We need a six-rotor crop-spraying drone for the catalogue that goes out to farm dealers and small spraying contractors. They treat terraces, orchards and wet fields where a tractor can't go. They carry the machine in a van, fill it at the field edge and do their own repairs, so blades, motors and nozzles have to be changeable with hand tools. Count on about 300 a year. It's a mid-priced product: cost matters, but a machine that's down in spraying season costs us the customer.

It has to carry 16 litres and spray up to 4.5 litres a minute, covering about 3 m per pass, through ordinary flat-fan tips that farm shops stock. With a full tank it should hover for at least 8 minutes, so a pilot can empty the tank and still get home. Two people lift it, so keep it under 25 kg with its battery in and the tank empty. For the van it has to pack down to no more than 1.25 m across and 0.75 m high, standing on its own feet, with nothing to put back together afterwards except what one person does by hand.

It lives in pesticide mist, mud and sun and gets hosed down at night. Pilots will drop it the last bit now and then, so take a 3 g landing on level ground with a full tank as the design case. How you build it and who makes the pieces is up to you.

**Design reasoning**

## What 16 litres asks of the rotors and legs

I budgeted 21.6 kg with battery, but the pieces add up to 23.6, so I reckon with 39.6 kg at take-off. That is 388 N, or 65 N per rotor. For climbing and gusts I want more than twice that: 150 N per rotor would give 900 N, 2.3 times the weight. The arms are sized for 150 N. A 3 g landing puts 39.6 × 9.81 × 3 / 4 = 291 N on each leg.

## Getting 2.4 m into a 1.25 m space

Propellers of 762 mm on motors 815 mm from the centre leave 53 mm between discs and span 2,392 mm. Even with the blades laid back, straight arms measure 1,744 mm over the lamps, so the arms must shorten.

| Choice | Taken | Turned down, and why |
|---|---|---|
| Packing | Fold 400 mm out | Removable arms: six sets of leads and four hoses to part on every trip |
| Direction | Sideways | Downward: pod ends hang 78 mm off the floor, with the nozzle rods turned in under the tank |
| Lock | Threaded sleeve | Cross pin: 0.1 mm of play over 35 mm becomes 1.2 mm at the rotor |
| Battery | On the tank, under the frame | On the canopy: 638 + 110 = 748 mm, which uses up the height |
| Outer tube | Aluminium, 35 × 1 mm | Carbon, 35 × 1.5 mm: saves about 19 g per arm |

Folded 110 degrees, each pod lies beside the next arm's hinge, 491 mm from the centre. The blade tips are then outermost, 558 mm from the centre with a hub 4 degrees off square, so the whole packs into 1.12 m. The highest points are the blade screws, at 658 mm.

## A fold that must act as a solid arm

Full thrust bends the joint with 150 N × 415 mm = 62 N m. A vertical pin, 14 mm off the arm's axis, guides the fold, and its knuckle carries the arm while it is folded. The sleeve's shoulder pulls on a flange of the inner half while its M45 × 2 thread pulls on the outer half. Four turns free it, and it then slides back.

About 5 N m by hand gives 5 / (0.2 × 0.045) ≈ 556 N of clamping. Over the faces' 21 mm radius that keeps them from tipping apart up to 12 N m, and hovering already makes 65 N × 415 mm = 27 N m, so in flight the sleeve takes the pull on one side. Even carrying all 62 N m, its 2 mm waist sees 21 MPa. Any small working of the faces needs a vibration test. If a sleeve shakes loose its arm folds in flight, so before release each needs a catch, opened by hand, that keeps it from turning back. That need is missed. The catch must hold wherever the sleeve comes tight, and this has to be worked out: with 24 notches one step is 2 / 24 = 0.08 mm along the thread, far more than the hand's 556 N stretches the sleeve, so slipping back one step would already lose the clamping.

The inner arm is worst where its flared root becomes round: 150 N × 595 mm = 89 N m, or 35 MPa on 35 mm outside and 27.6 mm inside, a fifth of its strength. The outer tube sees 55 N m where it leaves its socket, or 62 MPa, against 275 at yield. Fatigue of the moulded arm still needs a cyclic bending test.

## Rotors

Each motor is built round a bought 8120 stator and magnets, rated 2.5 N m with 6 N m peak, and drives its propeller directly. I estimate 5.2 N m at full thrust and 4,150 rpm; hovering then needs about 5.2 × 65/150 = 2.25 N m. The shaft's head and a circlip take the 150 N of thrust into a 6001 bearing. At 100 rpm/V and 44.4 V the motor idles at 4,440 rpm, so full thrust leaves only 290 rpm, or 2.9 V, for losses in pack, leads and windings at 54 A a motor, and falls off as the pack runs down. Those losses must be worked out; if they are larger, 150 N needs a faster winding. Hovering, near 2,700 rpm, has speed in hand, but its estimated torque is only a tenth below the rating, so the windings' heat must be measured.

The blades pivot so that they can lie back along the arm. A 65 g blade with its centre 160 mm from the shaft pulls 0.065 × 0.16 × 435² ≈ 2,000 N. Its eye, (20 − 8.2) × 11 mm, sees 15 MPa from that, and about three times as much at the hole's edge. The neck beyond is smaller, at most 21 × 5.8 mm, and thrust bends it too; its stress in damp nylon must be worked out before release. An 8 mm steel bush held in both hub and top plate takes the pull, and a disc spring clamps the root.

## Tank, spray and legs

The tank hangs between the legs and carries the battery, which slides out at the tail. Four clamps hold it, each resting on a pin through its leg.

Six 110-025 tips pass 4.5 l/min at about 1.7 bar. Twin nozzles hang under the two side arms and single ones under the two tail arms, with every fan lying across the line of flight. The pump is rated 5 l/min, and a rubber boot lets each nozzle rod give when it snags.

If a leg took the whole landing load at its socket, it would see 291 N × 170 mm = 49.5 N m. On a 20 × 1 mm tube that is 183 MPa, against 275 at yield. The skids bend most between their two tees; with 1.5 mm walls they see 291 N × 175 mm / 375 mm³ = 136 MPa.

## What 300 a year makes worth tooling

Anything used four or more times per aircraft can earn a mould or die. Plates and tubes need none.

| Pieces | Material | Process, and what it asks |
|---|---|---|
| Frame plates, deck | Aluminium 6061-T6 | Laser-cut, flat |
| Battery tray | Aluminium 5052 | Laser-cut, one bend |
| Tubes for arms, legs, skids, rods | Aluminium 6061-T6 | Sawn, then drilled in jigs or slotted |
| Hinge halves, sleeves, motor base, bell cap | Aluminium 6061-T6 | Turned, then milled where needed |
| Inner arm | PPS-GF40 | Moulded on two long tapered cores |
| Pod housing, leg socket | Aluminium A380 | Die-cast with draft, fits machined |
| Blades, skid and brace tees | PA6-GF30 | Moulded, roots and sockets cored |
| Canopy | ASA | Moulded, 3 degrees of draft |
| Tank | HDPE | Rotationally moulded, 3.5 mm wall |
| Shaft, pivot bush | Stainless 303 | Turned |

The tank cap and brace tees are moulded too, at only one or two per aircraft, but the canopy is the most doubtful case. Thermoforming needs a cheaper tool, but all six arm notches would then be routed. Moulding forms them in the shot.

Battery, stators and magnets, pump, valve, flow meter, nozzles and avionics are bought.

## Leads and hoses past the hinge

The leads run inside the arm, through rubber bushes in a 16 mm bore beside the pin. Folding lengthens their path by 14 mm × 2.0 rad = 28 mm, which waves in the outer tube supply. Hoses run outside the arm and end in push-in ports. Each speed controller sits in its pod's sealed metal case, on a thermal pad. Hovering power grows with the weight to the power 1.5, from 4,700 W at 37.6 kg to 5,080 W, and draws 5,080 / 44.4 = 114 A through a battery plug rated 180 A.

## Building and repairing it

The landing gear goes under the bottom plate first. Then come the distribution board, the six finished arms, the top plate and avionics, the tank, the nozzles, the canopy, the propellers and last the battery.

Four M3 screws release a motor with its lid, and the phase plug pulls out with it. Two M4 screws open a hub for new blades. One M3 screw and a push-in hose collet, reached through a slot in the rod, free a nozzle.

## Check against the brief

| Target | Verdict |
|---|---|
| 16 litres | To be tested by filling; estimated capacity 18 litres, less the baffle |
| 4.5 l/min | To be tested; pump rated 5 |
| 3 m per pass | To be tested; outer nozzles 1.63 m apart |
| Stock fan tips | Met: 110-025 |
| 8 minutes' hover | To be tested; 977 Wh × 0.8 / 5,080 W = 9.2 minutes |
| Under 25 kg | To be weighed; budget 21.6, while a sum of the pieces comes to 23.6 |
| 1.25 × 0.75 m packed, by hand | Met: 1.12 × 0.66 m, sleeves turned by hand |
| 3 g landing | To be tested; tubes hold by calculation, the plate round the leg sockets and the tank's welded bosses have to be calculated, then drop-tested |
| Mist and hosing | To be tested; pods sealed, windings open to the air. Varnish on the boards isn't in the model yet, and the 6001 bearings must become sealed ones |
| Mud and sun | Not shown; exposed plastics other than the ASA canopy need UV-stabilised grades, and the sleeves' threads a mud test |
| Hand-tool repair | Met for blades, motors and nozzles: 2.5 mm hex key, 5.5 mm spanner for the nozzle's nut, and fresh thread locker |
| Middle price | Not costed; pieces, tooling and labour must be priced before release |

Weak spots that remain:

- An arm folds only 100 degrees beside an open neighbour; the last 10 must wait until that one is folded too.
- Only about 2 N m of pin friction holds a folded arm, or 5 N at the pod, so one can swing against a hand when the machine is lifted at a tilt. A hook-and-loop strap, 25 mm wide and 4 m long, therefore comes in the box. It goes round all six pods, about 3.2 m, before the machine is lifted, and comes off before the arms are opened.
- Nylon blades swell when damp and need a long spin test.
- The tank has no baffles, so a half-full one must be flown with care until sloshing is known. Before release it must get a baffle, and that need is missed: its size has to come from tethered flights half full, and its fixing inside a tank moulded in one piece has to be worked out. It costs some capacity and makes rinsing slower. The model still lacks this baffle, the sleeve catches and the pod strap.

design.py (build123d, millimetres) builds the pieces and their assembly, and ends with product, the parts list, where each made piece names the folder of its shop programs. Its other words: bodies: what moves as one, the first standing still; joins: how the copies of a body hold; joints: a tree, each at 0 in the pose drawn; stops: copies that meet at the end of a range; cables: drawn only; order: each copy with the way it comes from, and how far; show: about six seconds of the product at work; comes_out: pulls right out; carries: the load of its use; yearly: how many are made in a year; spec: the ratings, loads, sizes and flows of such a product; drives: what moves each axis; tools: tool points with their payload; balances: it walks, flies, swims or balances. Part 1 of 4:

FILE: design.py
"""Six-rotor crop sprayer, 16 litres, with folding arms. The tail is toward -y."""
import functools
import math

from build123d import *


# ---------------------------------------------------------------- layout
MOTOR_R, FOLD_R, ARM_Z = 815, 400, 550
ARM_ANGLES = [0, 60, 120, 180, 240, 300]
ROTOR_POSE = [88, 94, 88, 89, 89, 88]  # each hub against its arm; arms 1, 3 and 5 turn clockwise
FOLD_RANGE = 115  # the pin stands upright and the arms swing sideways
CLEAR = {3: 3.4, 4: 4.5, 5: 5.5}  # clearance holes
PITCH = {3: 0.5, 4: 0.7, 5: 0.8}
SLIP, MOULDED_SLIP = 0.1, 0.3  # play of a tube in a machined socket, and in a moulded one
CORE_DRAFT = 0.6  # of the long cores in mouldings
LEAD_IN = 0.5  # chamfer where one piece enters another

# ---------------------------------------------------------------- centre frame, heights from the arm axis
PLATE_T, SHEET_T = 3, 2
PLATE_EDGE = 0.4  # chamfer on the bottom plate's rim, where hands lift the aircraft
BOTTOM_A, TOP_A, OPENING_A = 142, 136, 66  # half the width across the flats
ROOT_IN, ROOT_OUT, ROOT_W, ROOT_H, ROOT_CORNER = 80, 142, 64, 44, 5
ROOT_BOLTS = [(x, y) for x in (94, 128) for y in (-21, 21)]
ROOT_SPACER_D, ROOT_SPACER_THREAD = 8, 9
DECK_A, DECK_RISE, DECK_POST_R, DECK_POST_ANGLES = 72, 10, 75, (60, 120, 240, 300)
DECK_SLOT_R, DECK_SLOT, DECK_SLOT_TURN = 52, (24, 8), 15
CABLE_HOLE_R, CABLE_HOLE_ANGLES, CABLE_HOLE_D = 84, (150, 210), 12.1  # the grommets ask for 12 to 12.2
LEAD_Y, LEAD_X, LEAD_D, LEAD_PAIR = -44, 9, 8, 11  # battery leads at the plate, and how far apart at the plug
GROMMET_BORE, GROMMET_NECK, GROMMET_D, GROMMET_LIP, GROMMET_BARB = 8, 12, 16, 2, 0.6  # pushed straight in
BOARD_W, BOARD_CUT, BOARD_T, BOARD_RISE = 108, 14, 2, 6  # distribution board
BOARD_SCREWS = [(x, y) for x in (-34, 34) for y in (-44, 44)]
SOCKETS = [(38, a) for a in ARM_ANGLES] + [(46, 30), (46, 210)]  # radius and angle of each XT60 socket
XT60, XT60_PITCH, XT60_PLUG_H = (8, 16, 13), 7.2, 9  # AMASS XT60
BOARD_HOLE, XT60_PIN, LEAD_PIN, ESC_PIN = 3.2, 4.5, 6, 3  # holes for M3 screws; plated holes for sockets and leads
CONTROLLER, MODULE, MODULE_R, PAD = (56, 44, 16), (28, 44, 14), 112, (26, 40, 2)
POWER_MODULE_AT, RECEIVER_AT, GOVERNOR_AT = 30, 90, 210
RAIL_L, RAIL_W, RAIL_FOOT_X, RAIL_SCREW_X = 60, 10, 10, 24
CANOPY_A, CANOPY_T, CANOPY_DRAFT, CANOPY_CORNER, CANOPY_EAVE, CANOPY_VALLEY = 141.5, 2, 3, 8, 4, 3
DOME_TOP, DOME_R = 72, 370
SPINE, SPINE_R = [(30, 88), (58, 83), (73, 75), (96, 45)], 250  # half the raised spine's section, and its arch fore and aft
NOTCH_PLAY = 0.5
STATUS, STATUS_Z, STATUS_HOLE = (22, 9), -4, (30, -8, 4)
STATUS_NOTCH, STATUS_PORT = 12, 4  # the lamp's lead rises through this notch in the top plate to its plug
SMALL_PITCH, SMALL_SOCKET, SMALL_PLUG_L = 1.25, (4.2, 4), 2.5  # JST GH: pitch, height and depth of the socket, and what stands out of it
MAST_R, MAST_ANGLE, MAST_D, MAST_BORE, MAST_L = 173, 156, 8, 6, 114
MAST_FOOT = dict(flange=20, flange_t=3, boss=12, height=24, stud=10, stud_l=9, bore=5, floor=6)
ANTENNA_D, ANTENNA_H, ANTENNA_SOCKET = 56, 13, 6

# ---------------------------------------------------------------- arms; the fold's sizes count from its joint face
TUBE_D, TUBE_WALL = 35, 1
BLEND = [(142, 1), (152, 0.9), (164, 0.66), (178, 0.38), (194, 0.14), (208, 0.03), (220, 0)]  # share of the root's shape left
ARM_WALL, ROOT_WALL, CORES_MEET = 3.7, 3.2, 270  # full thrust is 35 MPa at the blend's end, a fifth of the strength
SOCKET_D, SOCKET_PLAY = 39.5, 0.1
INNER_SOCKET, INNER_STOP, OUTER_SOCKET, OUTER_STOP = -83, -28, 48, 12
GUIDE_D, GUIDE_PLAY, FLANGE_L, RELIEF_D, WIRE_BORE = 42.5, 0.1, 10, 30, 16  # the sleeve's shoulder pulls on the inner half's flange
LOCK_THREAD, LOCK_PITCH, LOCK_THREAD_X, LOCK_RELIEF = 45, 2, (10, 20), (45.4, 4)  # M45 x 2 on the outer half, greased
BUSH_BORE, BUSH_L, BUSH_FLANGE = 12, 4, (22, 2)  # the leads slide through a rubber bush on each side of the fold
SLACK_X, SLACK_Z = range(85, 366, 40), 9  # their waves in the outer tube store 33 mm, and folding takes 28
LOCK_RING, LOCK_RING_X, LOCK_GROOVE = (39, 1.5), -18, (41.9, 2)  # an O-ring brakes the sleeve with 0.4 N m and keeps spray from its shoulder
PIN_D, PIN_Y, KNUCKLE_R, TONGUE, FORK, KNUCKLE_PLAY = 6, 14, 5, 16, 26, 0.2  # the tongue carries the folded arm; the spring pin is fast in it, and grips the fork's eyes with about 2 N m
PIN_PRESS = 0.02  # the fitted pin is drawn this much over the eyes that it presses on
RECESS_Y, RECESS_CORNER, FLAT_L = 6, 3, 12
RECESS = round(KNUCKLE_R * math.tan(math.radians(FOLD_RANGE / 2)), 2)  # its edge is the folded stop
SLIT, SLIT_L = 2, 16
SLEEVE_BACK, SLEEVE_FRONT, SLEEVE_BORE, SLEEVE_EDGE = -22, 18, 39.7, 0.8
SLEEVE_RIMS, SLEEVE_WAIST, SLEEVE_WAIST_X = (50, 52), 46.5, (-11.5, 2)  # the two raised rims are knurled
COLLAR_D, COLLAR_FLATS, COLLAR_L, COLLAR_BORE = 41.5, 40.5, 12, 37.5  # it lies in a step of its socket, nearly flush
COLLAR_LUG, COLLAR_DROP, COLLAR_CHAMFER, COLLAR_SCREW_Z = 16, 26, 3, -23
COLLAR_X = (INNER_SOCKET + COLLAR_L / 2, OUTER_SOCKET - COLLAR_L / 2)
LOCK_ENGAGED, LOCK_TRAVEL = SLEEVE_FRONT - LOCK_THREAD_X[0], SLEEVE_BACK - COLLAR_X[0] - COLLAR_L / 2

# ---------------------------------------------------------------- pod; x from the motor's axis, z from the tube's
CASE_X, CASE_W, CASE_Z, CASE_CUT, CASE_WALL, CASE_FLOOR = (-69, 42), 59, (15.5, 38), 8, 4, 21
POD_DRAFT, POCKET_DRAFT, POD_FILLET = 1.5, 2, 1.5
CLAMP_D, CLAMP_BORE, CLAMP_IN, WEB_W, TUBE_END = 42, 35.2, -41, 34, 36
KEEL_L, KEEL_W, KEEL_Z, KEEL_SLIT = 52, 22, -36, (3, 5)
KEEL_CORE_X, KEEL_CORE_W, KEEL_CORE_H, KEEL_BOSS, KEEL_RIB = (3, 19.5), 14, 15, 6, 2.5  # the keel is cored from below, between its screws
CLAMP_SLOT_X, CLAMP_SLOT = (-20, 20), (24, 5)
PINCH_X, PINCH_Z, PINCH_SEAT = (-22, 0, 22), -26, 8
NOZZLE_HOLES = 28.4
POD_PIN, POD_PIN_X = (3, 6), 33  # in a notch of the tube it stops the pod and sets it upright
WIRE_HOLE_X, WIRE_HOLE_D, POD_BUSH_L = 22, 18, 8
POD_LEADS = dict(plus=(-2.2, 3, 4.5), minus=(-2.2, -3, 4.5), signal=(3.6, 2.6, 3), lamp=(3.6, -2.6, 2))  # place and size of each lead in the bush that seals them
LID_T, LID_SCREWS, LID_BOSS, LID_RECESS = 4, [(x, y) for x in (-46, 21) for y in (-25.5, 25.5)], 11, 3
LID_SEAT_D, LID_SEAT_Z = 6, 16.5  # spot faces for the heads of the lid's screws
SEAL_D, SEAL_GROOVE, SEAL_OUT = 1.5, (2, 1.15), 1.9  # cord under the lid, its groove, and how far that lies outside the pocket
ESC_T, ESC_RISE, ESC_BOSS = 1.6, 2, 6
ESC_HALF = [(-63.5, 18), (-60.5, 21), (-52.5, 21), (-50.5, 19), (-41.5, 19), (-36, 24.5), (12, 24.5)]  # the board's edge, round the lid's bosses
ESC_SCREWS = [(x, side * y) for x, y in ((-56, 17), (1, 15)) for side in (-1, 1)]
ESC_POWER, ESC_SIGNAL, ESC_LAMP, LAMP_LEAD = (-6, 7), (11, 13.5), (11, -13.5), (-3.6, 6)  # the sockets, and where the lamp's lead is soldered to its board
BULLETS, BULLET_SOCKET, BULLET_L, BULLET_HEAD = {"plus": 4, "minus": 3.5}, (6, 7), 6, (5.5, 6)  # two sizes, so that the poles can't be swapped
PHASE_SOCKET_W, PHASE_PLUG_W, TAIL_L, TAIL_RELIEF = 5.6, 7, 1, (7, 1.5)  # the sockets' tails stand over reliefs in the floor
PHASE_D, PHASE_SLEEVE_D = 3.5, 4.5
PHASE_X, PHASE_Y, ESC_PAD, ESC_PAD_T = -33, (-7, 0, 7), (30, 32), 2.5
MOTOR_Z = CASE_Z[1] + LID_T
BASE_PILOT, BASE_D, BASE_T, BASE_STEP, BASE_PCD = (32, 2.5), 86, 3, 54, 39
STATOR_D, STATOR_BORE, STATOR_H, STATOR_Z, SLOTS = 81, 50, 20, 49, 36  # 8120 stator
BEARING_BORE, BEARING_D, BEARING_W, BEARING_RING, BEARING_PRESS, BASE_BORE = 12, 28, 8, 17.1, 0.012, 23  # 6001
RACEWAY = (2, 0.3)
BEARING_SLIDE, PRELOAD, PRELOAD_GAP = 0.02, (27.6, 23, 0.3), 1.4  # the upper bearing slides in its seat on a wave washer, 3.4 high when free
MAGNETS, MAGNET_BORE, MAGNET_W = 40, 82, 5.4
BELL_D, BELL_BORE, RING_Z = 89, 86, (46.5, 72)
CAP_RIM_Z, CAP_TOP, CAP_FLAT_D, CAP_CEILING, CAP_SPIGOT = 78, 80, 44, 76.3, 2.5
CAP_BOSS, CAP_NOSE = (38, 73), 16
VENTS, VENT_R, VENT_D, VENT_Z = 16, 48, 16, (73, 76)
SHAFT_HEAD, SHAFT_END, SHAFT_PRESS, SHAFT_WAIST, CLIP_GROOVE = (16, 3), 39.5, 0.04, 11.7, (11.5, 1.1)  # DIN 471 groove
HUB_W, HUB_T, HUB_FOOT, HUB_BLOCK, PIVOT_X, PIVOT_D = 22, 8.5, (40, 3), 28, 26, 8
PIVOT_SEAT, PIVOT_PLAY, PIVOT_HEAD, PIVOT_RUN = 2.5, 0.06, (11, 1.5), 0.2  # a bush, held in hub and plate, carries the blade's 2,000 N
SPRING_GAP, SPRING = 0.7, (16, 8.2, 0.4)  # disc spring, 0.9 high when free: it presses with about 110 N, more than a blade lifts, and leaves the damp eye room to swell
HUB_SCREWS = [(x, y) for x in (-6, 6) for y in (-14.5, 14.5)]
HUB_PLATE_T, HUB_WINDOW, WASHER_T, WASHER_D = 3, (24, 9), 0.5, 20
EYE_W, BLADE_T = 20, 11  # the blade's eye bears twice its pull at full speed
ROOT_WEB, ROOT_RAIL, EYE_FRONT = 6, 3, 6.3  # the root is cored to a web between two rails, outside this radius
BLADE_Z = CAP_TOP + HUB_T + WASHER_T + BLADE_T / 2
HUB_TOP = BLADE_Z + BLADE_T / 2 + WASHER_T + SPRING_GAP
BLADE_NECK, BLADE_CAMBER = 16, 0.06  # a 30 x 12 inch propeller: it lifts 65 N at about 2,700 rpm and 150 N at 4,150
BLADE = [  # from the pivot: station, leading edge, trailing edge, thickness, thickness of the trailing edge, twist
    (8, 9, 9, 5.8, 4, 0), (20, 9.8, 11.2, 5.8, 3.4, 3), (38, 14, 18, 5.7, 1.7, 10), (60, 21, 27, 5.4, 1, 15), (84, 26, 36, 5, 0.8, 17),
    (108, 27, 42, 4.6, 0.8, 16.5), (132, 26, 38, 4.4, 0.8, 15), (160, 25, 32, 4.1, 0.8, 13.5), (195, 23, 26, 3.7, 0.8, 12),
    (235, 20, 21, 3.2, 0.8, 10.5), (275, 17, 17, 2.7, 0.8, 9), (310, 14, 14, 2.2, 0.8, 8), (335, 11, 12, 1.9, 0.8, 7.5),
    (348, 7, 11, 1.6, 0.8, 7.5), (355, 1, 9, 1.2, 0.8, 7.5)]
LENS = dict(spigot=6, flange=3, cup=36, tip=34, length=15, bore=30, room=28, wall=2.5, tab_w=16, tab_z=-32, tab_l=10)
LAMP_D, LAMP_T, LAMP_X = 30, 1.6, 39

# ---------------------------------------------------------------- landing gear; places on a leg count down it from the plate
LEG_X, LEG_Y, LEG_SPLAY = 107, 58, 20
LEG_D, LEG_WALL, LEG_L, BRACE_D = 20, 1, 521, 18
SKID_L, FOAM_D, FOAM_BORE, FOAM_L = 590, 36, 19, 135
SKID_WALL = 1.5  # half of yield in a 3 g landing with a full tank
PLATE_Z = ARM_Z - ROOT_H / 2 - PLATE_T
LEG_REACH = (PLATE_Z - FOAM_D / 2) / math.cos(math.radians(LEG_SPLAY))
FITTING_D, FITTING_PAD, PAD_D = 26, 14, 9
LEG_SOCKET_L, LEG_FLANGE_T, LEG_LOBE, LEG_BOLT = 42, 5, 6.5, 30
LEG_CORE, LEG_CORE_AT = (15.5, 17), (-11, 9)  # the cast hole above the shoulder that the leg stands on
LEG_SCREWS = [(-19, 0), (2, -18), (2, 18)]
TEE_L, TEE_FLOOR, TEE_CORE, TEE_H, TEE_BOLT = 44, 13, 17.5, 45, 32
BRACE_AT, BRACE_TEE_L, BRACE_FLOOR, BRACE_CORE, BRACE_SOCKET, BRACE_BOLT = 458, 36, 17, 15.5, 44, 33
BRACE_CHEEK = 11  # the tee's saddle is open outboard, so that its slides draw along the brace
BRACE_HALF = LEG_X + BRACE_AT * math.sin(math.radians(LEG_SPLAY))
LEDGE_AT, TANK_CLAMP_L, TANK_CLAMP_TAB, TANK_CLAMP_HOLE, TANK_CLAMP_LUG = 235, 8, 13, 30, (12, 21, 17)
LEG_PIN = (3, 24)  # each tank clamp rests on it

# ---------------------------------------------------------------- tank, heights from its widest line
TANK_Z, TANK_WALL, TANK_BOTTOM, TANK_TOP, TANK_BED = 272, 3.5, -89, 120, 90
TANK_SIDES = [  # bearing of each side, its distance at the widest line, its lean above and below that line
    (-90, 205, 14, 12), (0, 154, 18, 10), (35, 196, 6, 30), (90, 246, 3, 56)]
TANK_BROW, TANK_CHANNEL, TANK_NOSE = (178, 42, 84), (82, 10), (95, 40)  # the tail's upper slope; the shoulders' inner and front faces, with their leans
BELLY_ROUND, BILGE_ROUND, SHOULDER_ROUND, TANK_ROUND, TANK_FILLET = 90, 24, 12, 10, 4
LEDGE_HALF, LEDGE_UNDER, LEDGE_END = 180, (-52, -2), (60, 162)  # its reach; lean and height of its underside; bearing and distance of its ends
NECK_Y, NECK_TOP, NECK_D = 172, 124, 77
NECK_PITCH, NECK_TURNS, NECK_THREAD_Z, NECK_CREST, THREAD_LAND, THREAD_FLANK = 6, 1.5, -16, 80, 1.2, 35  # a moulded bottle thread, 80 x 6
CAP_BORE, CAP_CREST = 80.3, 78.7  # the cap's thread is stripped from its core
CAP_H, CAP_WALL, CAP_RIBS, GASKET_BORE, GASKET_T, GASKET_SQUEEZE = 25, 3, 12, 68, 3, 0.9  # 100 N and 2 N m squeeze the sponge gasket
BREATHER_X, BREATHER_D = 20, 6  # a duckbill valve lets air in and no liquid out
INSERT_D, INSERT_HEAD, INSERT_L, INSERT_THREAD = 10, (16, 2), 12, 12  # blind bosses, spin-welded to the wall
OUTLET_Y, OUTLET_D = 20, 16
TRAY, TRAY_CORNER, TRAY_SCREWS = (150, 226), 8, [(x, y) for x in (-45, 45) for y in (-85, 85)]
BATTERY, BATTERY_Y = (146, 230, 110), -15  # the height takes in the foam strips under it
CUSHION, CUSHION_X = (16, 210, 4), 62
LIP_H, BUFFER, BUFFER_Z = 34, (120, 20, 4), 21  # the tray's padded lip stops the battery short of the filler
TRAY_Z = TANK_Z + TANK_BED + INSERT_HEAD[1]
BATTERY_Z = TRAY_Z + SHEET_T
BATTERY_FRONT = BATTERY_Y - BATTERY[1] / 2
PLUG_Y, PLUG_Z, PLUG_H = BATTERY_FRONT - 15, 398, 54
STRAP_W, STRAP_T, STRAP_Y, STRAP_SCREW_Z = 20, 1.2, -58, 98
BAND_AT = (124, 82)  # where the tail strap goes round the left and the right leg
PUMP_Y, PUMP_DROP, PUMP_SCREWS = -190, 23, [(x, y) for x in (-25, 25) for y in (-150, -95)]
VALVE_Z, VALVE_SCREW_X, VALVE_PORT = -60, 32, (-16, -14)
HOSE_D, THIN_HOSE_D, MANIFOLD_DROP, MANIFOLD_R, MANIFOLD_INLET, MANIFOLD_SCREW_Y = 8, 6, 11, 34, 330, 12
PUSH_IN_WALL, PUSH_IN_DEPTH, PUMP_PORT_X, VALVE_PORT_X, METER_PORT_X, OUTLET_PORT = 3, 14, 38, 56, -57, (26, -14)  # every hose ends in a push-in collet
SPRAY_PLUG, SPRAY_SPIGOT = (7, 9), (5, 4.5)

# ---------------------------------------------------------------- nozzles, heights from the arm axis
SPRAY_ARMS, HOSE_SIDE = (0, 3, 4, 5), {0: 1, 3: -1, 4: -1, 5: -1}
KNOB_TURN = {0: 180, 3: 180, 4: -60, 5: 60}
ROD_D, ROD_WALL, ROD_TOP, ROD_END, ROD_SLOT = 16, 1, -68, {"tail": -165, "side": -190}, (-127, 40, 8)
COLLET_Z = -142  # the nozzle's collet is reached through the rod's slot
FOOT_D, FOOT_T, FOOT_BOSS, FOOT_SPIGOT, FOOT_BORE, BOOT_D, BOOT_L = 38, 5, 11, 24, 10, 22, 38
FOOT_BARB = (17, 3.5)
CLIP_W, CLIP_T, CLIP_SQUEEZE, CLIP_EAR, CLIP_Z = 7, 0.6, 0.3, (6, 3), (-52, -78)  # an ear clamp draws each end of the boot tight
NOZZLE_LUG, NOZZLE_SLIT, NOZZLE_SCREW = (16, 10, 8), 1.5, (-12.5, 6)  # the nozzle's slit socket is pinched on the rod
TIE_R, HOSE_TILT, JOINER_AT, JOINER_L = (255, 690), 62, (764, -70), 38

LOW, HIGH = (Align.CENTER, Align.CENTER, Align.MIN), (Align.CENTER, Align.CENTER, Align.MAX)
UP, DOWN = (0, 0, 1), (0, 0, -1)


# ================================================================ features
def polar(r, angle, *z):
    return (r * math.cos(math.radians(angle)), r * math.sin(math.radians(angle)), *z)


def seat(at, up=UP):
    """A place whose z points along up."""
    return Plane(origin=at, z_dir=up).location


def outline(points, plane=Plane.XZ):
    with BuildSketch(plane) as flat:
        Polygon(*points, align=None)
    return flat.sketch


def rod(at, along, d, length, d_end=None):
    plane = Plane(origin=at, z_dir=along)
    return Solid.make_cone(d / 2, d_end / 2, length, plane) if d_end else Solid.make_cylinder(d / 2, length, plane)


def block(x, y, z):
    return Solid.make_box(x[1] - x[0], y[1] - y[0], z[1] - z[0], Plane((x[0], y[0], z[0])))


def hole(at, along, d, depth):
    return dict(at=tuple(at), along=tuple(along), d=d, depth=depth)


def tapped(at, along, size, depth, blind=False):
    """A tapped hole; a blind one is drilled three pitches deeper."""
    return dict(at=tuple(at), along=tuple(along), d=round(size - PITCH[size], 1), depth=depth + 3 * PITCH[size] * blind, tap=size, tap_depth=depth, blind=blind)


def drilled(holes):
    cuts = []
    for h in holes:
        at, along = Vector(h["at"]), Vector(h["along"]).normalized()
        if h.get("blind"):
            r, big = h["d"] / 2, h["tap"] / 2
            shape = [(0, 0), (big, 0), (big, h["tap_depth"]), (r, h["tap_depth"]), (r, h["depth"]), (0, h["depth"] + 0.6 * r)]
            cuts.append(seat(at, along) * Solid.revolve(Face(Wire.make_polygon([(x, 0, z) for x, z in shape])), 360, Axis.Z))
        else:
            cuts.append(rod(at, along, h.get("tap", h["d"]), h["depth"]))
    return cuts


def funnel(mouth, along, d, lead=LEAD_IN):
    """The lead-in at the mouth of a bore."""
    return rod(mouth, along, d + 2 * lead, lead, d)


def widening(length, draft=CORE_DRAFT):
    """How much a core's diameter grows over a length."""
    return 2 * length * math.tan(math.radians(draft))


def make_tube(d, wall, length, holes=()):
    with BuildPart() as tube:
        with BuildSketch():
            Circle(d / 2)
            Circle(d / 2 - wall, mode=Mode.SUBTRACT)
        extrude(amount=length)
        if holes:
            add(drilled(holes), mode=Mode.SUBTRACT)
    return tube.part


# ================================================================ centre frame
def on_arms(points):
    return [tuple(Vector(p).rotate(Axis.Z, a))[:2] for a in ARM_ANGLES for p in points]


FLOOR, ROOF = -ROOT_H / 2, ROOT_H / 2 + PLATE_T  # top faces of the two plates
LEG_CORNERS = [(side, y) for y in (-LEG_Y, LEG_Y) for side in (1, -1)]  # tail right, tail left, nose right, nose left
LEG_PLATE_HOLES = [(side * (LEG_X + x), y + dy) for side, y in LEG_CORNERS for x, dy in LEG_SCREWS]
RAIL_OUT = round(CANOPY_A - CANOPY_T - RAIL_W * math.tan(math.radians(CANOPY_DRAFT)), 1) - 0.1
RAIL_FEET = [(x, side * (RAIL_OUT - RAIL_W / 2)) for side in (-1, 1) for x in (-RAIL_FOOT_X, RAIL_FOOT_X)]
DECK_POSTS = [polar(DECK_POST_R, a) for a in DECK_POST_ANGLES]
CABLE_HOLES = [polar(CABLE_HOLE_R, a) for a in CABLE_HOLE_ANGLES]
LEAD_HOLES = [(side * LEAD_X, LEAD_Y) for side in (-1, 1)]
MANIFOLD_SCREWS = [(0, -MANIFOLD_SCREW_Y), (0, MANIFOLD_SCREW_Y)]


def bottom_plate_blank():
    with BuildPart() as plate:
        with BuildSketch() as flat:
            RegularPolygon(BOTTOM_A, 12, major_radius=False, rotation=15)
            with Locations(polar(MAST_R - 20, MAST_ANGLE)):
                SlotCenterToCenter(40, MAST_FOOT["flange"] + 4, rotation=MAST_ANGLE)  # ear for the antenna
            fillet([v for v in flat.vertices() if math.hypot(v.X, v.Y) < BOTTOM_A + 8], 4)
            for places, d in ((on_arms(ROOT_BOLTS) + LEG_PLATE_HOLES, CLEAR[4]), (RAIL_FEET + BOARD_SCREWS + MANIFOLD_SCREWS, CLEAR[3]),
                              (CABLE_HOLES + LEAD_HOLES, CABLE_HOLE_D), ([polar(MAST_R, MAST_ANGLE)], MAST_FOOT["stud"] + 0.3)):
                with Locations(*places):
                    Circle(d / 2, mode=Mode.SUBTRACT)
        extrude(amount=PLATE_T)
    return plate.part


def make_bottom_plate():
    with BuildPart() as plate:
        add(bottom_plate_blank())
        chamfer([edge for face in plate.faces().filter_by(Axis.Z) for edge in face.outer_wire().edges()], PLATE_EDGE)
    return plate.part


def make_top_plate():
    with BuildPart() as plate:
        with BuildSketch() as flat:
            RegularPolygon(TOP_A, 12, major_radius=False, rotation=15)
            RegularPolygon(OPENING_A, 12, major_radius=False, rotation=15, mode=Mode.SUBTRACT)
            fillet(flat.vertices(), 6)
            with Locations((STATUS_HOLE[0] - STATUS_NOTCH / 2, -TOP_A)):
                SlotCenterToCenter(STATUS_NOTCH, STATUS_NOTCH, rotation=90, mode=Mode.SUBTRACT)
            for places, d in ((on_arms(ROOT_BOLTS), CLEAR[4]), (DECK_POSTS, CLEAR[3]), (CABLE_HOLES, CABLE_HOLE_D)):
                with Locations(*places):
                    Circle(d / 2, mode=Mode.SUBTRACT)
        extrude(amount=PLATE_T)
    return plate.part


def make_deck():
    with BuildPart() as deck:
        with BuildSketch() as flat:
            RegularPolygon(DECK_A, 6, major_radius=False)
            fillet(flat.vertices(), 8)
            with PolarLocations(DECK_SLOT_R, 12, DECK_SLOT_TURN):
                SlotOverall(*DECK_SLOT, mode=Mode.SUBTRACT)
            with Locations(*DECK_POSTS):
                Circle(CLEAR[3] / 2, mode=Mode.SUBTRACT)
        extrude(amount=SHEET_T)
    return deck.part


ROOT_SPACER_HOLES = [tapped((0, 0, z), way, 4, ROOT_SPACER_THREAD, blind=True) for z, way in ((0, UP), (ROOT_H, DOWN))]


def root_spacer_section():
    r, lead = ROOT_SPACER_D / 2, 0.4
    return outline([(0, 0), (r - lead, 0), (r, lead), (r, ROOT_H - lead), (r - lead, ROOT_H), (0, ROOT_H)])


def make_root_spacer():
    with BuildPart() as spacer:
        revolve(root_spacer_section(), Axis.Z)
        add(drilled(ROOT_SPACER_HOLES), mode=Mode.SUBTRACT)
    return spacer.part


RAIL_HOLES = ([tapped((x, 0, 0), UP, 3, RAIL_W) for x in (-RAIL_FOOT_X, RAIL_FOOT_X)]
              + [tapped((x, -RAIL_W / 2, RAIL_W / 2), (0, 1, 0), 3, RAIL_W) for x in (-RAIL_SCREW_X, RAIL_SCREW_X)])


def make_canopy_rail():
    with BuildPart() as rail:
        Box(RAIL_L, RAIL_W, RAIL_W, align=LOW)
        add(drilled(RAIL_HOLES), mode=Mode.SUBTRACT)
    return rail.part


@functools.cache
def canopy_form(wall, skirt=0):
    """The canopy's outside, or with a wall its inside; skirt carries it on below the rim."""
    rim = -ROOT_H / 2 - skirt
    arch = Axis((0, 0, SPINE[0][1] - SPINE_R), (1, 0, 0))
    with BuildPart() as form:
        with BuildSketch(Plane.YZ):
            with Locations((0, DOME_TOP - DOME_R)):
                Circle(DOME_R - wall)
            with Locations((0, -60)):
                Rectangle(170, 200, align=(Align.MIN, Align.MIN), mode=Mode.INTERSECT)
        revolve(axis=Axis.Z)
        with BuildSketch(Plane.XZ, mode=Mode.PRIVATE) as spine:
            half = [*SPINE, (SPINE[-1][0], -40)]
            Polygon(*[(-x, z) for x, z in half], *half[::-1], align=None)
            if wall:
                offset(amount=-wall, kind=Kind.INTERSECTION)
        revolve(spine.sketch.rotate(arch, -45), axis=arch, revolution_arc=90)
        dome = form.faces().filter_by(GeomType.SPHERE).edges()
        fillet([e for e in form.edges(Select.NEW) if e in dome], CANOPY_VALLEY + wall)
        spread = skirt * math.tan(math.radians(CANOPY_DRAFT))
        with BuildSketch(Plane.XY.offset(rim)) as plan:
            RegularPolygon(CANOPY_A - wall + spread, 12, major_radius=False, rotation=15)
            fillet(plan.vertices(), CANOPY_CORNER - wall + spread)
        extrude(amount=150, taper=CANOPY_DRAFT, mode=Mode.INTERSECT)
        on_wall = lambda p: max(p.dot(Vector(polar(1, a))) for a in range(0, 360, 30)) > CANOPY_A - wall - (p.Z - FLOOR) * math.tan(math.radians(CANOPY_DRAFT)) - 0.1
        fillet([e for e in form.edges() if min((e @ 0).Z, (e @ 1).Z) > 20 and on_wall(e @ 0.5)], CANOPY_EAVE - wall)
    return form.part


CANOPY_SCREW_Z = -ROOT_H / 2 + RAIL_W / 2
CANOPY_HOLES = ([hole((x, side * CANOPY_A, CANOPY_SCREW_Z), (0, -side, 0), CLEAR[3], 5) for side in (-1, 1) for x in (-RAIL_SCREW_X, RAIL_SCREW_X)]
                + [hole((STATUS_HOLE[0], -CANOPY_A, STATUS_HOLE[1]), (0, 1, 0), STATUS_HOLE[2], 5)])


def canopy_notches():
    """Six notches over the arms' roots; their sides lean as the wall does."""
    height = ROOT_H + 2 * NOTCH_PLAY
    with BuildPart() as notch:
        with BuildSketch(Plane.YZ):
            Trapezoid(ROOT_W + 2 * NOTCH_PLAY + 2 * height * math.tan(math.radians(CANOPY_DRAFT)), height, 90 - CANOPY_DRAFT)
        extrude(amount=10, both=True)
    with BuildPart() as notches:
        with PolarLocations(CANOPY_A, len(ARM_ANGLES)):
            add(notch.part)
    return notches.part


def make_canopy():
    with BuildPart() as canopy:
        add(canopy_form(0))
        add(canopy_form(CANOPY_T, 2), mode=Mode.SUBTRACT)
        add(canopy_notches(), mode=Mode.SUBTRACT)
        add(drilled(CANOPY_HOLES), mode=Mode.SUBTRACT)
    return canopy.part


def make_distribution_board():
    with BuildPart() as board:
        with BuildSketch() as flat:
            Rectangle(BOARD_W, BOARD_W)
            chamfer(flat.vertices(), BOARD_CUT)
            pins = [Vector(polar(r, angle)) + Vector(polar(side * XT60_PITCH / 2, angle + 90)) for r, angle in SOCKETS for side in (-1, 1)]
            for places, d in ((BOARD_SCREWS, BOARD_HOLE), (pins, XT60_PIN), (LEAD_HOLES, LEAD_PIN)):
                with Locations(*places):
                    Circle(d / 2, mode=Mode.SUBTRACT)
        extrude(amount=BOARD_T)
    return board.part


def xt60_face(shrink=0):
    """The keyed outline: one end has its corners cut."""
    with BuildSketch() as flat:
        Rectangle(XT60[0] - 2 * shrink, XT60[1] - 2 * shrink)
        chamfer(flat.vertices().group_by(Axis.Y)[0], 2.4 - shrink / 2)
    return flat.sketch


def make_power_socket():
    with BuildPart() as socket:
        extrude(xt60_face(), amount=XT60[2])
        extrude(Pos(0, 0, XT60[2]) * xt60_face(0.8), amount=-7, mode=Mode.SUBTRACT)
    return socket.part


def make_power_plug():
    with BuildPart() as plug:
        extrude(xt60_face(), amount=XT60_PLUG_H)
        extrude(xt60_face(0.78), amount=-7)
    return plug.part


def make_module(size):
    """A cased avionics unit with a shallow recess in its lid."""
    with BuildPart() as module:
        with BuildSketch():
            RectangleRounded(size[0], size[1], 3)
        extrude(amount=size[2])
        chamfer(module.edges().group_by(Axis.Z)[-1], 0.8)
        with BuildSketch(Plane.XY.offset(size[2])):
            RectangleRounded(size[0] - 8, size[1] - 8, 2)
        extrude(amount=-0.4, mode=Mode.SUBTRACT)
    return module.part


def small_face(poles, shrink=0):
    """The outline of a small socket's mouth or its plug, across x, with a key in one corner."""
    with BuildSketch(Plane.YZ) as flat:
        Rectangle((poles + 2) * SMALL_PITCH - 2 * shrink, SMALL_SOCKET[0] - 2 * shrink)
        if shrink:
            chamfer(flat.vertices().group_by(Axis.Y)[-1].sort_by(Axis.X)[0], 1)
    return flat.sketch


def small_spigot(poles):
    with BuildPart() as spigot:
        extrude(small_face(poles, 0.6), amount=1 - SMALL_SOCKET[1])
    return spigot.part


def make_small_socket(poles):
    with BuildPart() as socket:
        extrude(small_face(poles), amount=-SMALL_SOCKET[1])
        add(small_spigot(poles), mode=Mode.SUBTRACT)
    return socket.part


def make_small_plug(poles):
    with BuildPart() as plug:
        extrude(small_face(poles, 0.2), amount=SMALL_PLUG_L)
        add(small_spigot(poles))
    return plug.part


STATUS_SOCKET = Pos(STATUS_PORT, -CONTROLLER[1] / 2, CONTROLLER[2] / 2) * Rot(0, 0, -90)


def make_flight_controller():
    case, socket = make_module(CONTROLLER), STATUS_SOCKET * small_spigot(4)
    with BuildPart() as controller:
        add(case)
        add(socket, mode=Mode.SUBTRACT)
    return controller.part


def make_foam_pad(size=PAD):
    with BuildPart() as pad:
        with BuildSketch():
            RectangleRounded(size[0], size[1], 2)
        extrude(amount=size[2])
    return pad.part


def make_status_lamp():
    with BuildPart() as lamp:
        with BuildSketch():
            RectangleRounded(STATUS[0], STATUS[0], 4)
        extrude(amount=STATUS[1])
        chamfer(lamp.edges().group_by(Axis.Z)[-1], 1)
        add(rod((0, 0, STATUS[1] - 2), UP, 7, 2), mode=Mode.SUBTRACT)
        add(rod((STATUS[0] / 2 - 1, 0, STATUS[1] / 2), (1, 0, 0), 6, 6, 4))  # strain relief
    return lamp.part


def make_status_window():
    with BuildPart() as window:
        Cylinder(3.5, 3, align=LOW)
        fillet(window.edges().group_by(Axis.Z)[-1], 0.9)
    return window.part


def mast_foot_section():
    f = MAST_FOOT
    return outline([(f["bore"] / 2, -f["stud_l"]), (f["stud"] / 2 - 0.7, -f["stud_l"]), (f["stud"] / 2, 0.7 - f["stud_l"]), (f["stud"] / 2, 0),
                    (f["flange"] / 2, 0), (f["flange"] / 2, f["flange_t"]), (f["boss"] / 2, f["flange_t"] + 4), (f["boss"] / 2, f["height"] - 0.5),
                    (f["boss"] / 2 - 0.5, f["height"]), ((MAST_D + SLIP) / 2, f["height"]), ((MAST_D + SLIP) / 2, f["floor"]), (f["bore"] / 2, f["floor"])])


def make_mast_foot():
    with BuildPart() as foot:
        revolve(mast_foot_section(), Axis.Z)
    return foot.part


def make_mast():
    return make_tube(MAST_D, (MAST_D - MAST_BORE) / 2, MAST_L)


def make_antenna():
    with BuildPart() as antenna:
        Cylinder(ANTENNA_D / 2, ANTENNA_H - 3, align=LOW)
        fillet(antenna.edges().filter_by(GeomType.CIRCLE), 4.5)
        with BuildSketch(Plane.XZ):
            with BuildLine():
                Polyline((0, ANTENNA_H), (0, 5), (ANTENNA_D / 2 - 4.5, 5), (ANTENNA_D / 2 - 4.5, ANTENNA_H - 3))
                TangentArc((0, ANTENNA_H), (ANTENNA_D / 2 - 4.5, ANTENNA_H - 3), tangent=(1, 0))
            make_face()
        revolve(axis=Axis.Z)
        add(rod((0, 0, 0), UP, MAST_D + SLIP, ANTENNA_SOCKET), mode=Mode.SUBTRACT)
    return antenna.part


# ================================================================ arm and fold
def oval(x, width, height, corner, side_turn, top_turn):
    """A section across the arm: four corner arcs, joined by sides that turn through twice the angles given."""
    s, t = math.radians(side_turn), math.radians(top_turn)
    a, b, i, j = width / 2 - corner, height / 2 - corner, math.tan(s / 2), math.tan(t / 2)
    p, q = (a - i * b) / (1 - i * j), (b - j * a) / (1 - i * j)
    ends = [(p + corner * math.cos(k), q + corner * math.sin(k)) for k in (s, (s + math.pi / 2 - t) / 2, math.pi / 2 - t)]
    half = [(width / 2, 0), *ends, (0, height / 2), *[(-y, z) for y, z in ends[::-1]]]
    ring = [Vector(x, k * y, k * z) for k in (1, -1) for y, z in half]
    edges = [(ring[n - 1], ring[n], ring[n + 1]) for n in range(0, 16, 2)]
    return Wire([Edge.make_line(u, w) if (v - (u + w) / 2).length < 1e-6 else Edge.make_three_point_arc(u, v, w) for u, v, w in edges])


def blend(x, share, wall, bore):
    """The root's rectangle, a wall inside its outside, fading into a circle."""
    mix = lambda root, tube: tube + (root - tube) * share
    return oval(x, mix(ROOT_W - 2 * wall, bore), mix(ROOT_H - 2 * wall, bore), mix(max(ROOT_CORNER - wall, 2), bore / 2), mix(4, 22.5), mix(0, 22.5))


ARM_END = FOLD_R + INNER_STOP
ARM_HOLES = ([hole((x, y, ROOT_H / 2), DOWN, ROOT_SPACER_D + SLIP, ROOT_H) for x, y in ROOT_BOLTS]
             + [hole((FOLD_R + COLLAR_X[0], -TUBE_D / 2, 0), (0, 1, 0), CLEAR[3], TUBE_D)])


@functools.cache
def inner_arm_form():
    with BuildPart() as form:
        add(Solid.make_loft([blend(x, share, 0, TUBE_D) for x, share in BLEND]))
        extrude(Face(blend(ROOT_OUT, 1, 0, TUBE_D)), amount=ROOT_OUT - ROOT_IN, dir=(-1, 0, 0))
        extrude(Face(blend(BLEND[-1][0], 0, 0, TUBE_D)), amount=ARM_END - BLEND[-1][0], dir=(1, 0, 0))
    return form.part


@functools.cache
def inner_arm_cores():
    """The hollow, drawn out from the root and from the spigot."""
    bore, start = TUBE_D - 2 * ARM_WALL, BLEND[-1][0]
    throat = bore - widening(CORES_MEET - start)
    with BuildPart() as core:
        add(Solid.make_loft([blend(x, share, ROOT_WALL, bore) for x, share in BLEND]))
        add(Solid.make_loft([blend(ROOT_IN, 1, ROOT_WALL - widening(ROOT_OUT - ROOT_IN) / 2, bore), blend(ROOT_OUT, 1, ROOT_WALL, bore)]))
        add(Solid.make_loft([blend(start, 0, ROOT_WALL, bore), blend(CORES_MEET, 0, ROOT_WALL, throat)]))
    return core.part, rod((CORES_MEET, 0, 0), (1, 0, 0), throat, ARM_END - CORES_MEET, throat + widening(ARM_END - CORES_MEET))


def make_inner_arm():
    cores = inner_arm_cores()
    with BuildPart() as arm:
        add(inner_arm_form())
        for core in cores:
            add(core, mode=Mode.SUBTRACT)
        add(drilled(ARM_HOLES), mode=Mode.SUBTRACT)
    return arm.part


def ear_sides(ears):
    """The faces of the ears that meet the other half: each one's height, and the way that it looks."""
    return [(z, looks) for ear in ears for z, looks in zip(ear, (-1, 1)) if abs(z) < FORK / 2]


def knuckle_cuts(way, ears):
    """What is milled from a hinge half, whose body lies toward way along x: all but its ears beyond the joint face, the recess beside them and the flat behind them."""
    span = lambda a, b: sorted((way * a, way * b))
    with BuildPart() as cuts:
        add(block(span(-KNUCKLE_R, 0), (-30, 30), (-30, 30)))
        with BuildSketch(Plane.YZ) as recess:
            with Locations((RECESS_Y, 0)):
                Rectangle(30, 60, align=(Align.MIN, Align.CENTER))
            for low, high in ears:
                with Locations((0, low)):
                    Rectangle(40, high - low, align=(Align.MIN, Align.MIN), mode=Mode.SUBTRACT)
            fillet(recess.vertices().group_by(Axis.X)[0], RECESS_CORNER)
        extrude(amount=way * RECESS, dir=(1, 0, 0))
        add(block(span(0, FLAT_L), (PIN_Y + KNUCKLE_R, 30), (-30, 30)))
        for low, high in ears:
            add(rod((0, PIN_Y, low), UP, 2 * KNUCKLE_R, high - low), mode=Mode.SUBTRACT)
        for z, _ in ear_sides(ears):  # lead-ins
            with BuildSketch(Plane.XZ.offset(-PIN_Y)):
                with Locations((-way * KNUCKLE_R, z)):
                    RegularPolygon(LEAD_IN, 4)
            extrude(amount=KNUCKLE_R, both=True)
    return cuts.part


FORK_EARS = [(-FORK / 2, -(TONGUE + KNUCKLE_PLAY) / 2), ((TONGUE + KNUCKLE_PLAY) / 2, FORK / 2)]
TONGUE_EARS = [(-TONGUE / 2, TONGUE / 2)]
SOCKET_R, SOCKET_BORE_R = (SOCKET_D - SOCKET_PLAY) / 2, (TUBE_D + SLIP) / 2
FLANGE_R, STEP_R = (GUIDE_D - GUIDE_PLAY) / 2, (COLLAR_BORE - SOCKET_PLAY) / 2
PIN_HOLE = hole((0, PIN_Y, -FORK / 2), UP, PIN_D, FORK)
CROSS_HOLES = [hole((x, -STEP_R, 0), (0, 1, 0), CLEAR[3], COLLAR_BORE) for x in COLLAR_X]


def socket_mouth(end, way):
    """From the bore round the end of a socket, whose body lies toward way, and over the collar's step."""
    return [(end + way * x, r) for x, r in ((LEAD_IN, SOCKET_BORE_R), (0, SOCKET_BORE_R + LEAD_IN), (0, STEP_R - 0.2), (0.2, STEP_R), (COLLAR_L, STEP_R), (COLLAR_L + 3 * LEAD_IN, SOCKET_R))]


def inner_hinge_section():
    return outline([*socket_mouth(INNER_SOCKET, 1), (-FLANGE_L, SOCKET_R), (-FLANGE_L, FLANGE_R - 0.3),
                    (0.3 - FLANGE_L, FLANGE_R), (KNUCKLE_R, FLANGE_R), (KNUCKLE_R, WIRE_BORE / 2), (-OUTER_STOP, WIRE_BORE / 2), (-OUTER_STOP, RELIEF_D / 2), (INNER_STOP, RELIEF_D / 2),
                    (INNER_STOP, SOCKET_BORE_R)], Plane.XY)


def make_inner_hinge():
    with BuildPart() as hinge:
        revolve(inner_hinge_section(), Axis.X)
        add(knuckle_cuts(-1, FORK_EARS), mode=Mode.SUBTRACT)
        add(block((INNER_SOCKET, INNER_SOCKET + SLIT_L), (-SLIT / 2, SLIT / 2), (-30, 0)), mode=Mode.SUBTRACT)
        add(drilled([PIN_HOLE, CROSS_HOLES[0]]), mode=Mode.SUBTRACT)
    return hinge.part


def outer_hinge_section():
    crest, (start, end) = LOCK_THREAD / 2, LOCK_THREAD_X
    lead = crest - FLANGE_R
    return outline([(-KNUCKLE_R, WIRE_BORE / 2), (-KNUCKLE_R, FLANGE_R), (start, FLANGE_R), (start + lead, crest), (end - lead, crest), (end, FLANGE_R), (end, SOCKET_R),
                    *socket_mouth(OUTER_SOCKET, -1)[::-1], (OUTER_STOP, SOCKET_BORE_R), (OUTER_STOP, WIRE_BORE / 2)], Plane.XY)


def make_outer_hinge():
    with BuildPart() as hinge:
        revolve(outer_hinge_section(), Axis.X)
        add(knuckle_cuts(1, TONGUE_EARS), mode=Mode.SUBTRACT)
        add(block((OUTER_SOCKET - SLIT_L, OUTER_SOCKET), (-SLIT / 2, SLIT / 2), (-30, 0)), mode=Mode.SUBTRACT)
        add(drilled([PIN_HOLE, CROSS_HOLES[1]]), mode=Mode.SUBTRACT)
    return hinge.part


def lock_sleeve_section():
    """A union nut: four turns on the outer half draw its shoulder against the inner half, and so clamp the joint faces."""
    bore, guide, thread, threaded = SLEEVE_BORE / 2, GUIDE_D / 2, LOCK_THREAD / 2, LOCK_THREAD_X[0]
    back, front, waist, (start, end), edge = SLEEVE_RIMS[0] / 2, SLEEVE_RIMS[1] / 2, SLEEVE_WAIST / 2, SLEEVE_WAIST_X, SLEEVE_EDGE
    relief, relief_x = LOCK_RELIEF[0] / 2, threaded - LOCK_RELIEF[1]
    groove = [(LOCK_RING_X + way * LOCK_GROOVE[1] / 2, r) for way, r in ((1, bore), (1, LOCK_GROOVE[0] / 2), (-1, LOCK_GROOVE[0] / 2), (-1, bore))]
    return outline([(SLEEVE_BACK, bore + LEAD_IN), (SLEEVE_BACK, back - edge), (SLEEVE_BACK + edge, back), (start - edge, back), (start, back - edge), (start, waist),
                    (end, waist), (end, front - edge), (end + edge, front), (SLEEVE_FRONT - edge, front), (SLEEVE_FRONT, front - edge),
                    (SLEEVE_FRONT, thread), (threaded, thread), (threaded, relief), (relief_x, relief), (relief_x, (LOCK_THREAD - LOCK_PITCH) / 2), (relief_x - 0.5, guide), (-FLANGE_L, guide),
                    (-FLANGE_L, bore + 0.2), (-FLANGE_L - 0.2, bore), *groove, (SLEEVE_BACK + LEAD_IN, bore)], Plane.XY)


def make_lock_sleeve():
    with BuildPart() as sleeve:
        revolve(lock_sleeve_section(), Axis.X)
    return sleeve.part


def collar_section():
    with BuildSketch() as flat:
        Circle(COLLAR_D / 2)
        Rectangle(COLLAR_FLATS, COLLAR_D, mode=Mode.INTERSECT)
        Rectangle(COLLAR_LUG, COLLAR_DROP, align=(Align.CENTER, Align.MAX))
        fillet([v for v in flat.vertices() if abs(v.X) < COLLAR_LUG and -COLLAR_D / 2 < v.Y < 0], 2.2)
        Circle(COLLAR_BORE / 2, mode=Mode.SUBTRACT)
        Rectangle(SLIT, COLLAR_DROP, align=(Align.CENTER, Align.MAX), mode=Mode.SUBTRACT)
    return flat.sketch


COLLAR_JAW = (COLLAR_LUG - SLIT) / 2
COLLAR_HOLES = [hole((0, -COLLAR_FLATS / 2, 0), (0, 1, 0), CLEAR[3], COLLAR_FLATS), hole((0, -COLLAR_LUG / 2, COLLAR_SCREW_Z), (0, 1, 0), CLEAR[3], COLLAR_JAW),
                tapped((0, COLLAR_LUG / 2, COLLAR_SCREW_Z), (0, -1, 0), 3, COLLAR_JAW)]


def make_collar():
    with BuildPart() as collar:
        extrude(Plane.YZ * collar_section(), amount=COLLAR_L / 2, both=True)
        chamfer(collar.edges().filter_by(Axis.Y).group_by(Axis.Z)[0], COLLAR_CHAMFER)
        add(drilled(COLLAR_HOLES), mode=Mode.SUBTRACT)
    return collar.part


OUTER_TUBE_L = MOTOR_R + TUBE_END - FOLD_R - OUTER_STOP
OUTER_TUBE_HOLES = [hole((0, -TUBE_D / 2, COLLAR_X[1] - OUTER_STOP), (0, 1, 0), CLEAR[3], TUBE_D),
                    hole((-TUBE_D / 2, 0, OUTER_TUBE_L - TUBE_END + WIRE_HOLE_X), (1, 0, 0), WIRE_HOLE_D, 8)]


def outer_tube_section():
    r, end = TUBE_D / 2, OUTER_TUBE_L
    return outline([(r - TUBE_WALL, 0), (r - LEAD_IN, 0), (r, LEAD_IN), (r, end - LEAD_IN), (r - LEAD_IN, end), (r - TUBE_WALL, end)])


TUBE_NOTCH = (TUBE_END - POD_PIN_X - SLIP / 2, POD_PIN[0] + SLIP)  # from the end to its centre, and its width


def make_outer_tube():
    with BuildPart() as tube:
        revolve(outer_tube_section(), Axis.Z)
        with BuildSketch(Plane.YZ):
            with Locations((0, OUTER_TUBE_L)):
                SlotCenterToCenter(2 * TUBE_NOTCH[0], TUBE_NOTCH[1], rotation=90)
        extrude(amount=TUBE_D, mode=Mode.SUBTRACT)
        add(drilled(OUTER_TUBE_HOLES), mode=Mode.SUBTRACT)
    return tube.part


# ================================================================ pod and motor
def clamp_section():
    """The clamp, the web over it and the keel under it, seen along the tube."""
    with BuildSketch() as flat:
        Circle(CLAMP_D / 2)
        Rectangle(KEEL_W, -KEEL_Z, align=(Align.CENTER, Align.MAX))
        Rectangle(WEB_W, CASE_FLOOR + 1, align=(Align.CENTER, Align.MIN))
        fillet([v for v in flat.vertices() if math.isclose(math.hypot(v.X, v.Y), CLAMP_D / 2) and abs(v.Y) > 1], 2 * POD_FILLET)
    return flat.sketch


def clamp_side():
    """The same from the side, where the die parts; it runs on past the faces that slides form."""
    end, under, foot = CASE_X[1] + 2, -CLAMP_D / 2, KEEL_Z - 2
    with BuildSketch(Plane.XZ) as flat:
        Polygon((CLAMP_IN, CASE_Z[1]), (CLAMP_IN, under), (-KEEL_L / 2, under), (-KEEL_L / 2, foot), (KEEL_L / 2, foot), (KEEL_L / 2, under), (end, under), (end, CASE_Z[1]), align=None)
        fillet([v for v in flat.vertices() if abs(v.X) == KEEL_L / 2 and v.Y == under], POD_FILLET)
    return flat.sketch


def case_plan(inset=0):
    with BuildSketch() as flat:
        with Locations((sum(CASE_X) / 2, 0)):
            Rectangle(CASE_X[1] - CASE_X[0] - 2 * inset, CASE_W - 2 * inset)
        chamfer(flat.vertices(), CASE_CUT - 0.6 * inset)
    return flat.sketch


def case_pocket():
    with BuildSketch() as flat:
        add(case_plan(CASE_WALL))
        with Locations(*LID_SCREWS):
            Circle(LID_BOSS / 2, mode=Mode.SUBTRACT)
        fillet(flat.vertices(), 3.5)
    return flat.sketch


def round_pocket(by):
    """The pocket's outline, moved outward."""
    with BuildSketch() as flat:
        add(case_pocket())
        offset(amount=by)
    return flat.sketch

def contact_row(width, x=0):
    """A slot round the three phase contacts; the two supply contacts stand as far apart."""
    with BuildSketch() as flat:
        with Locations((x, 0)):
            SlotCenterToCenter(PHASE_Y[-1] - PHASE_Y[0], width, rotation=90)
    return flat.sketch


ESC_Z = CASE_FLOOR + ESC_RISE
ESC_TOP, CONTACT_X = ESC_Z + ESC_T, (PHASE_X, ESC_POWER[0])
POD_PIN_HOLE = hole((POD_PIN_X, 0, -CLAMP_D / 2), UP, POD_PIN[0] - 0.02, (CLAMP_D - CLAMP_BORE) / 2 + 0.2)
ESC_HOLES = [tapped((x, y, ESC_Z), DOWN, 3, ESC_Z - (LID_SEAT_Z if x > CLAMP_IN else CASE_Z[0]), blind=x > CLAMP_IN) for x, y in ESC_SCREWS]
FOOT_HOLES = [tapped((x, 0, KEEL_Z), UP, 3, 8, blind=True) for x in (-NOZZLE_HOLES / 2, NOZZLE_HOLES / 2)]
WIRE_HOLE, CASE_HOLES = hole((WIRE_HOLE_X, 0, CASE_FLOOR), DOWN, WIRE_HOLE_D, 10), [hole((x, y, CASE_Z[1]), DOWN, CLEAR[3], 22) for x, y in LID_SCREWS]
LID_SEATS = [hole((x, y, CASE_Z[0]), UP, LID_SEAT_D, LID_SEAT_Z - CASE_Z[0]) for x, y in LID_SCREWS]
PINCH_SEATS = [hole((x, KEEL_W / 2, PINCH_Z), (0, -1, 0), 6, KEEL_W / 2 - PINCH_SEAT) for x in PINCH_X]
PINCH_HOLES = [hole((x, KEEL_W / 2, PINCH_Z), (0, -1, 0), CLEAR[3], KEEL_W / 2 - KEEL_SLIT[1]) for x in PINCH_X]
PINCH_THREADS = [tapped((x, -KEEL_W / 2, PINCH_Z), (0, 1, 0), 3, KEEL_W / 2 + KEEL_SLIT[0]) for x in PINCH_X]


@functools.cache
def pod_form():
    """The casting's outside, with the clamp's slots."""
    rise = widening(CASE_W / 2, POD_DRAFT) / 2
    with BuildPart() as case:
        extrude(outline([(0, CASE_Z[0]), *[(side * CASE_W / 2, z) for side, z in ((1, CASE_Z[0] + rise), (1, CASE_Z[1]), (-1, CASE_Z[1]), (-1, CASE_Z[0] + rise))]], Plane.YZ), amount=-CASE_X[0], both=True)
        extrude(case_plan(), amount=CASE_Z[1], mode=Mode.INTERSECT)
    section, side_view = Plane.YZ.offset(CLAMP_IN) * clamp_section(), clamp_side()
    with BuildPart() as form:
        extrude(side_view, amount=CASE_W / 2, both=True, taper=POD_DRAFT)
        extrude(section, amount=CASE_X[1] - CLAMP_IN, mode=Mode.INTERSECT)
        add(case.part)
        fillet([e for e in form.edges(Select.NEW) if e.center().X < CASE_X[1] - 1], POD_FILLET)
        for side in (-1, 1):
            with BuildSketch(Plane.XZ.offset(side * CLAMP_D / 2)):
                with Locations(*[(x, 0) for x in CLAMP_SLOT_X]):
                    SlotOverall(*CLAMP_SLOT, rotation=90)
            extrude(amount=CLAMP_D / 4, dir=(0, side, 0), taper=POCKET_DRAFT, mode=Mode.SUBTRACT)
    return form.part


@functools.cache
def case_hollow():
    with BuildPart() as hollow:
        extrude(Plane((0, 0, CASE_Z[1]), x_dir=(1, 0, 0), z_dir=DOWN) * case_pocket(), amount=CASE_Z[1] - CASE_FLOOR, taper=POCKET_DRAFT)
        fillet(hollow.edges().group_by(Axis.Z)[0], 0.8)
        for x in CONTACT_X:
            extrude(Pos(0, 0, CASE_FLOOR) * contact_row(TAIL_RELIEF[0], x), amount=-TAIL_RELIEF[1])
        with Locations(*[(x, y, CASE_FLOOR) for x, y in ESC_SCREWS]):
            Cone(ESC_BOSS / 2 + 0.2, ESC_BOSS / 2, ESC_RISE, align=LOW, mode=Mode.SUBTRACT)
    return hollow.part


@functools.cache
def keel_hollows():
    with BuildPart() as hollows:
        with BuildSketch(Plane.XY.offset(KEEL_Z)):
            with Locations((sum(KEEL_CORE_X) / 2, 0)):
                RectangleRounded(KEEL_CORE_X[1] - KEEL_CORE_X[0], KEEL_CORE_W, POD_FILLET)
        extrude(amount=KEEL_CORE_H, taper=POCKET_DRAFT)
        add(rod((NOZZLE_HOLES / 2, 0, KEEL_Z), UP, KEEL_BOSS, KEEL_CORE_H, KEEL_BOSS + widening(KEEL_CORE_H, 1)), mode=Mode.SUBTRACT)
        with BuildSketch(Plane.XY.offset(KEEL_Z)):
            with Locations((KEEL_CORE_X[1], 0)):
                Rectangle(2 * KEEL_CORE_X[1] - NOZZLE_HOLES, KEEL_RIB)
        extrude(amount=KEEL_CORE_H, taper=-1, mode=Mode.SUBTRACT)
        fillet(hollows.edges().group_by(Axis.Z)[-1], 0.6)
        mirror(about=Plane.YZ)
    return hollows.part


def make_pod_housing():
    groove = round_pocket(SEAL_OUT + SEAL_GROOVE[0] / 2) - round_pocket(SEAL_OUT - SEAL_GROOVE[0] / 2)
    form, hollows = pod_form(), [case_hollow(), keel_hollows()]
    with BuildPart() as pod:
        add(form)
        add(hollows, mode=Mode.SUBTRACT)
        add(rod((CASE_X[0], 0, 0), (1, 0, 0), CLAMP_BORE, CASE_X[1] - CASE_X[0]), mode=Mode.SUBTRACT)
        add(block(CASE_X, KEEL_SLIT, (KEEL_Z, 0)), mode=Mode.SUBTRACT)
        extrude(Pos(0, 0, CASE_Z[1]) * groove, amount=SEAL_GROOVE[1], dir=DOWN, mode=Mode.SUBTRACT)
        for holes in ([WIRE_HOLE, POD_PIN_HOLE, *CASE_HOLES, *ESC_HOLES, *FOOT_HOLES], LID_SEATS, PINCH_SEATS, PINCH_HOLES, PINCH_THREADS):
            add(drilled(holes), mode=Mode.SUBTRACT)
    return pod.part


def make_lid_seal():
    """Its middle lies on z = 0."""
    path = round_pocket(SEAL_OUT).wire()
    with BuildPart() as seal:
        with BuildSketch(Plane(origin=path @ 0, z_dir=path % 0)):
            Circle(SEAL_D / 2)
        sweep(path=path)
    return seal.part


BASE_SCREWS = [polar(BASE_PCD / 2, a) for a in (0, 90, 180, 270)]
LID_HOLES = [tapped((x, y, LID_T), DOWN, 3, LID_T) for x, y in LID_SCREWS] + [hole((x, y, LID_T), DOWN, CLEAR[4], LID_T) for x, y in BASE_SCREWS]


def pod_lid_blank():
    with BuildPart() as blank:
        extrude(case_plan(), amount=LID_T)
        extrude(contact_row(PHASE_PLUG_W + 0.4, PHASE_X), amount=LID_T, mode=Mode.SUBTRACT)
    return blank.part


def make_pod_lid():
    with BuildPart() as lid:
        add(pod_lid_blank())
        add(rod((0, 0, LID_T), DOWN, BASE_PILOT[0], LID_RECESS), mode=Mode.SUBTRACT)  # blind, so that the motor doesn't open into the case
        add(drilled(LID_HOLES), mode=Mode.SUBTRACT)
    return lid.part


def make_speed_controller():
    with BuildPart() as board:
        with BuildSketch():
            Polygon(*[(x, -y) for x, y in ESC_HALF], *ESC_HALF[::-1], align=None)
            with Locations(*ESC_SCREWS):
                Circle(BOARD_HOLE / 2, mode=Mode.SUBTRACT)
            with Locations(*[(PHASE_X, y) for y in PHASE_Y], *[(ESC_POWER[0], side * ESC_POWER[1]) for side in (-1, 1)]):
                Circle(ESC_PIN / 2, mode=Mode.SUBTRACT)
        extrude(amount=ESC_T)
    return board.part


def make_thermal_pad():
    with BuildPart() as pad:
        with BuildSketch():
            RectangleRounded(*ESC_PAD, 1)
            add(contact_row(TAIL_RELIEF[0]), mode=Mode.SUBTRACT)
        extrude(amount=ESC_PAD_T)  # squeezed by the board
    return pad.part


def contact_tail(y=0):
    return rod((0, y, 0), DOWN, ESC_PIN - 0.1, ESC_T + TAIL_L)


def make_bullet_socket(pole):
    with BuildPart() as socket:
        Cylinder(BULLET_SOCKET[0] / 2, BULLET_SOCKET[1], align=LOW)
        add(contact_tail())
        add(rod((0, 0, BULLET_SOCKET[1]), DOWN, BULLETS[pole], BULLET_L + 0.5), mode=Mode.SUBTRACT)
    return socket.part


def make_bullet_plug(pole):
    """Its head stands on z = 0, and the lead leaves along x."""
    high, reach = BULLET_HEAD
    with BuildPart() as plug:
        Cylinder(BULLET_SOCKET[0] / 2, high, align=LOW)
        Cylinder(BULLETS[pole] / 2, BULLET_L, align=HIGH)
        chamfer(plug.edges().group_by(Axis.Z)[0], LEAD_IN)
        add(rod((0, 0, high / 2), (1, 0, 0), high - 0.3, reach))
    return plug.part
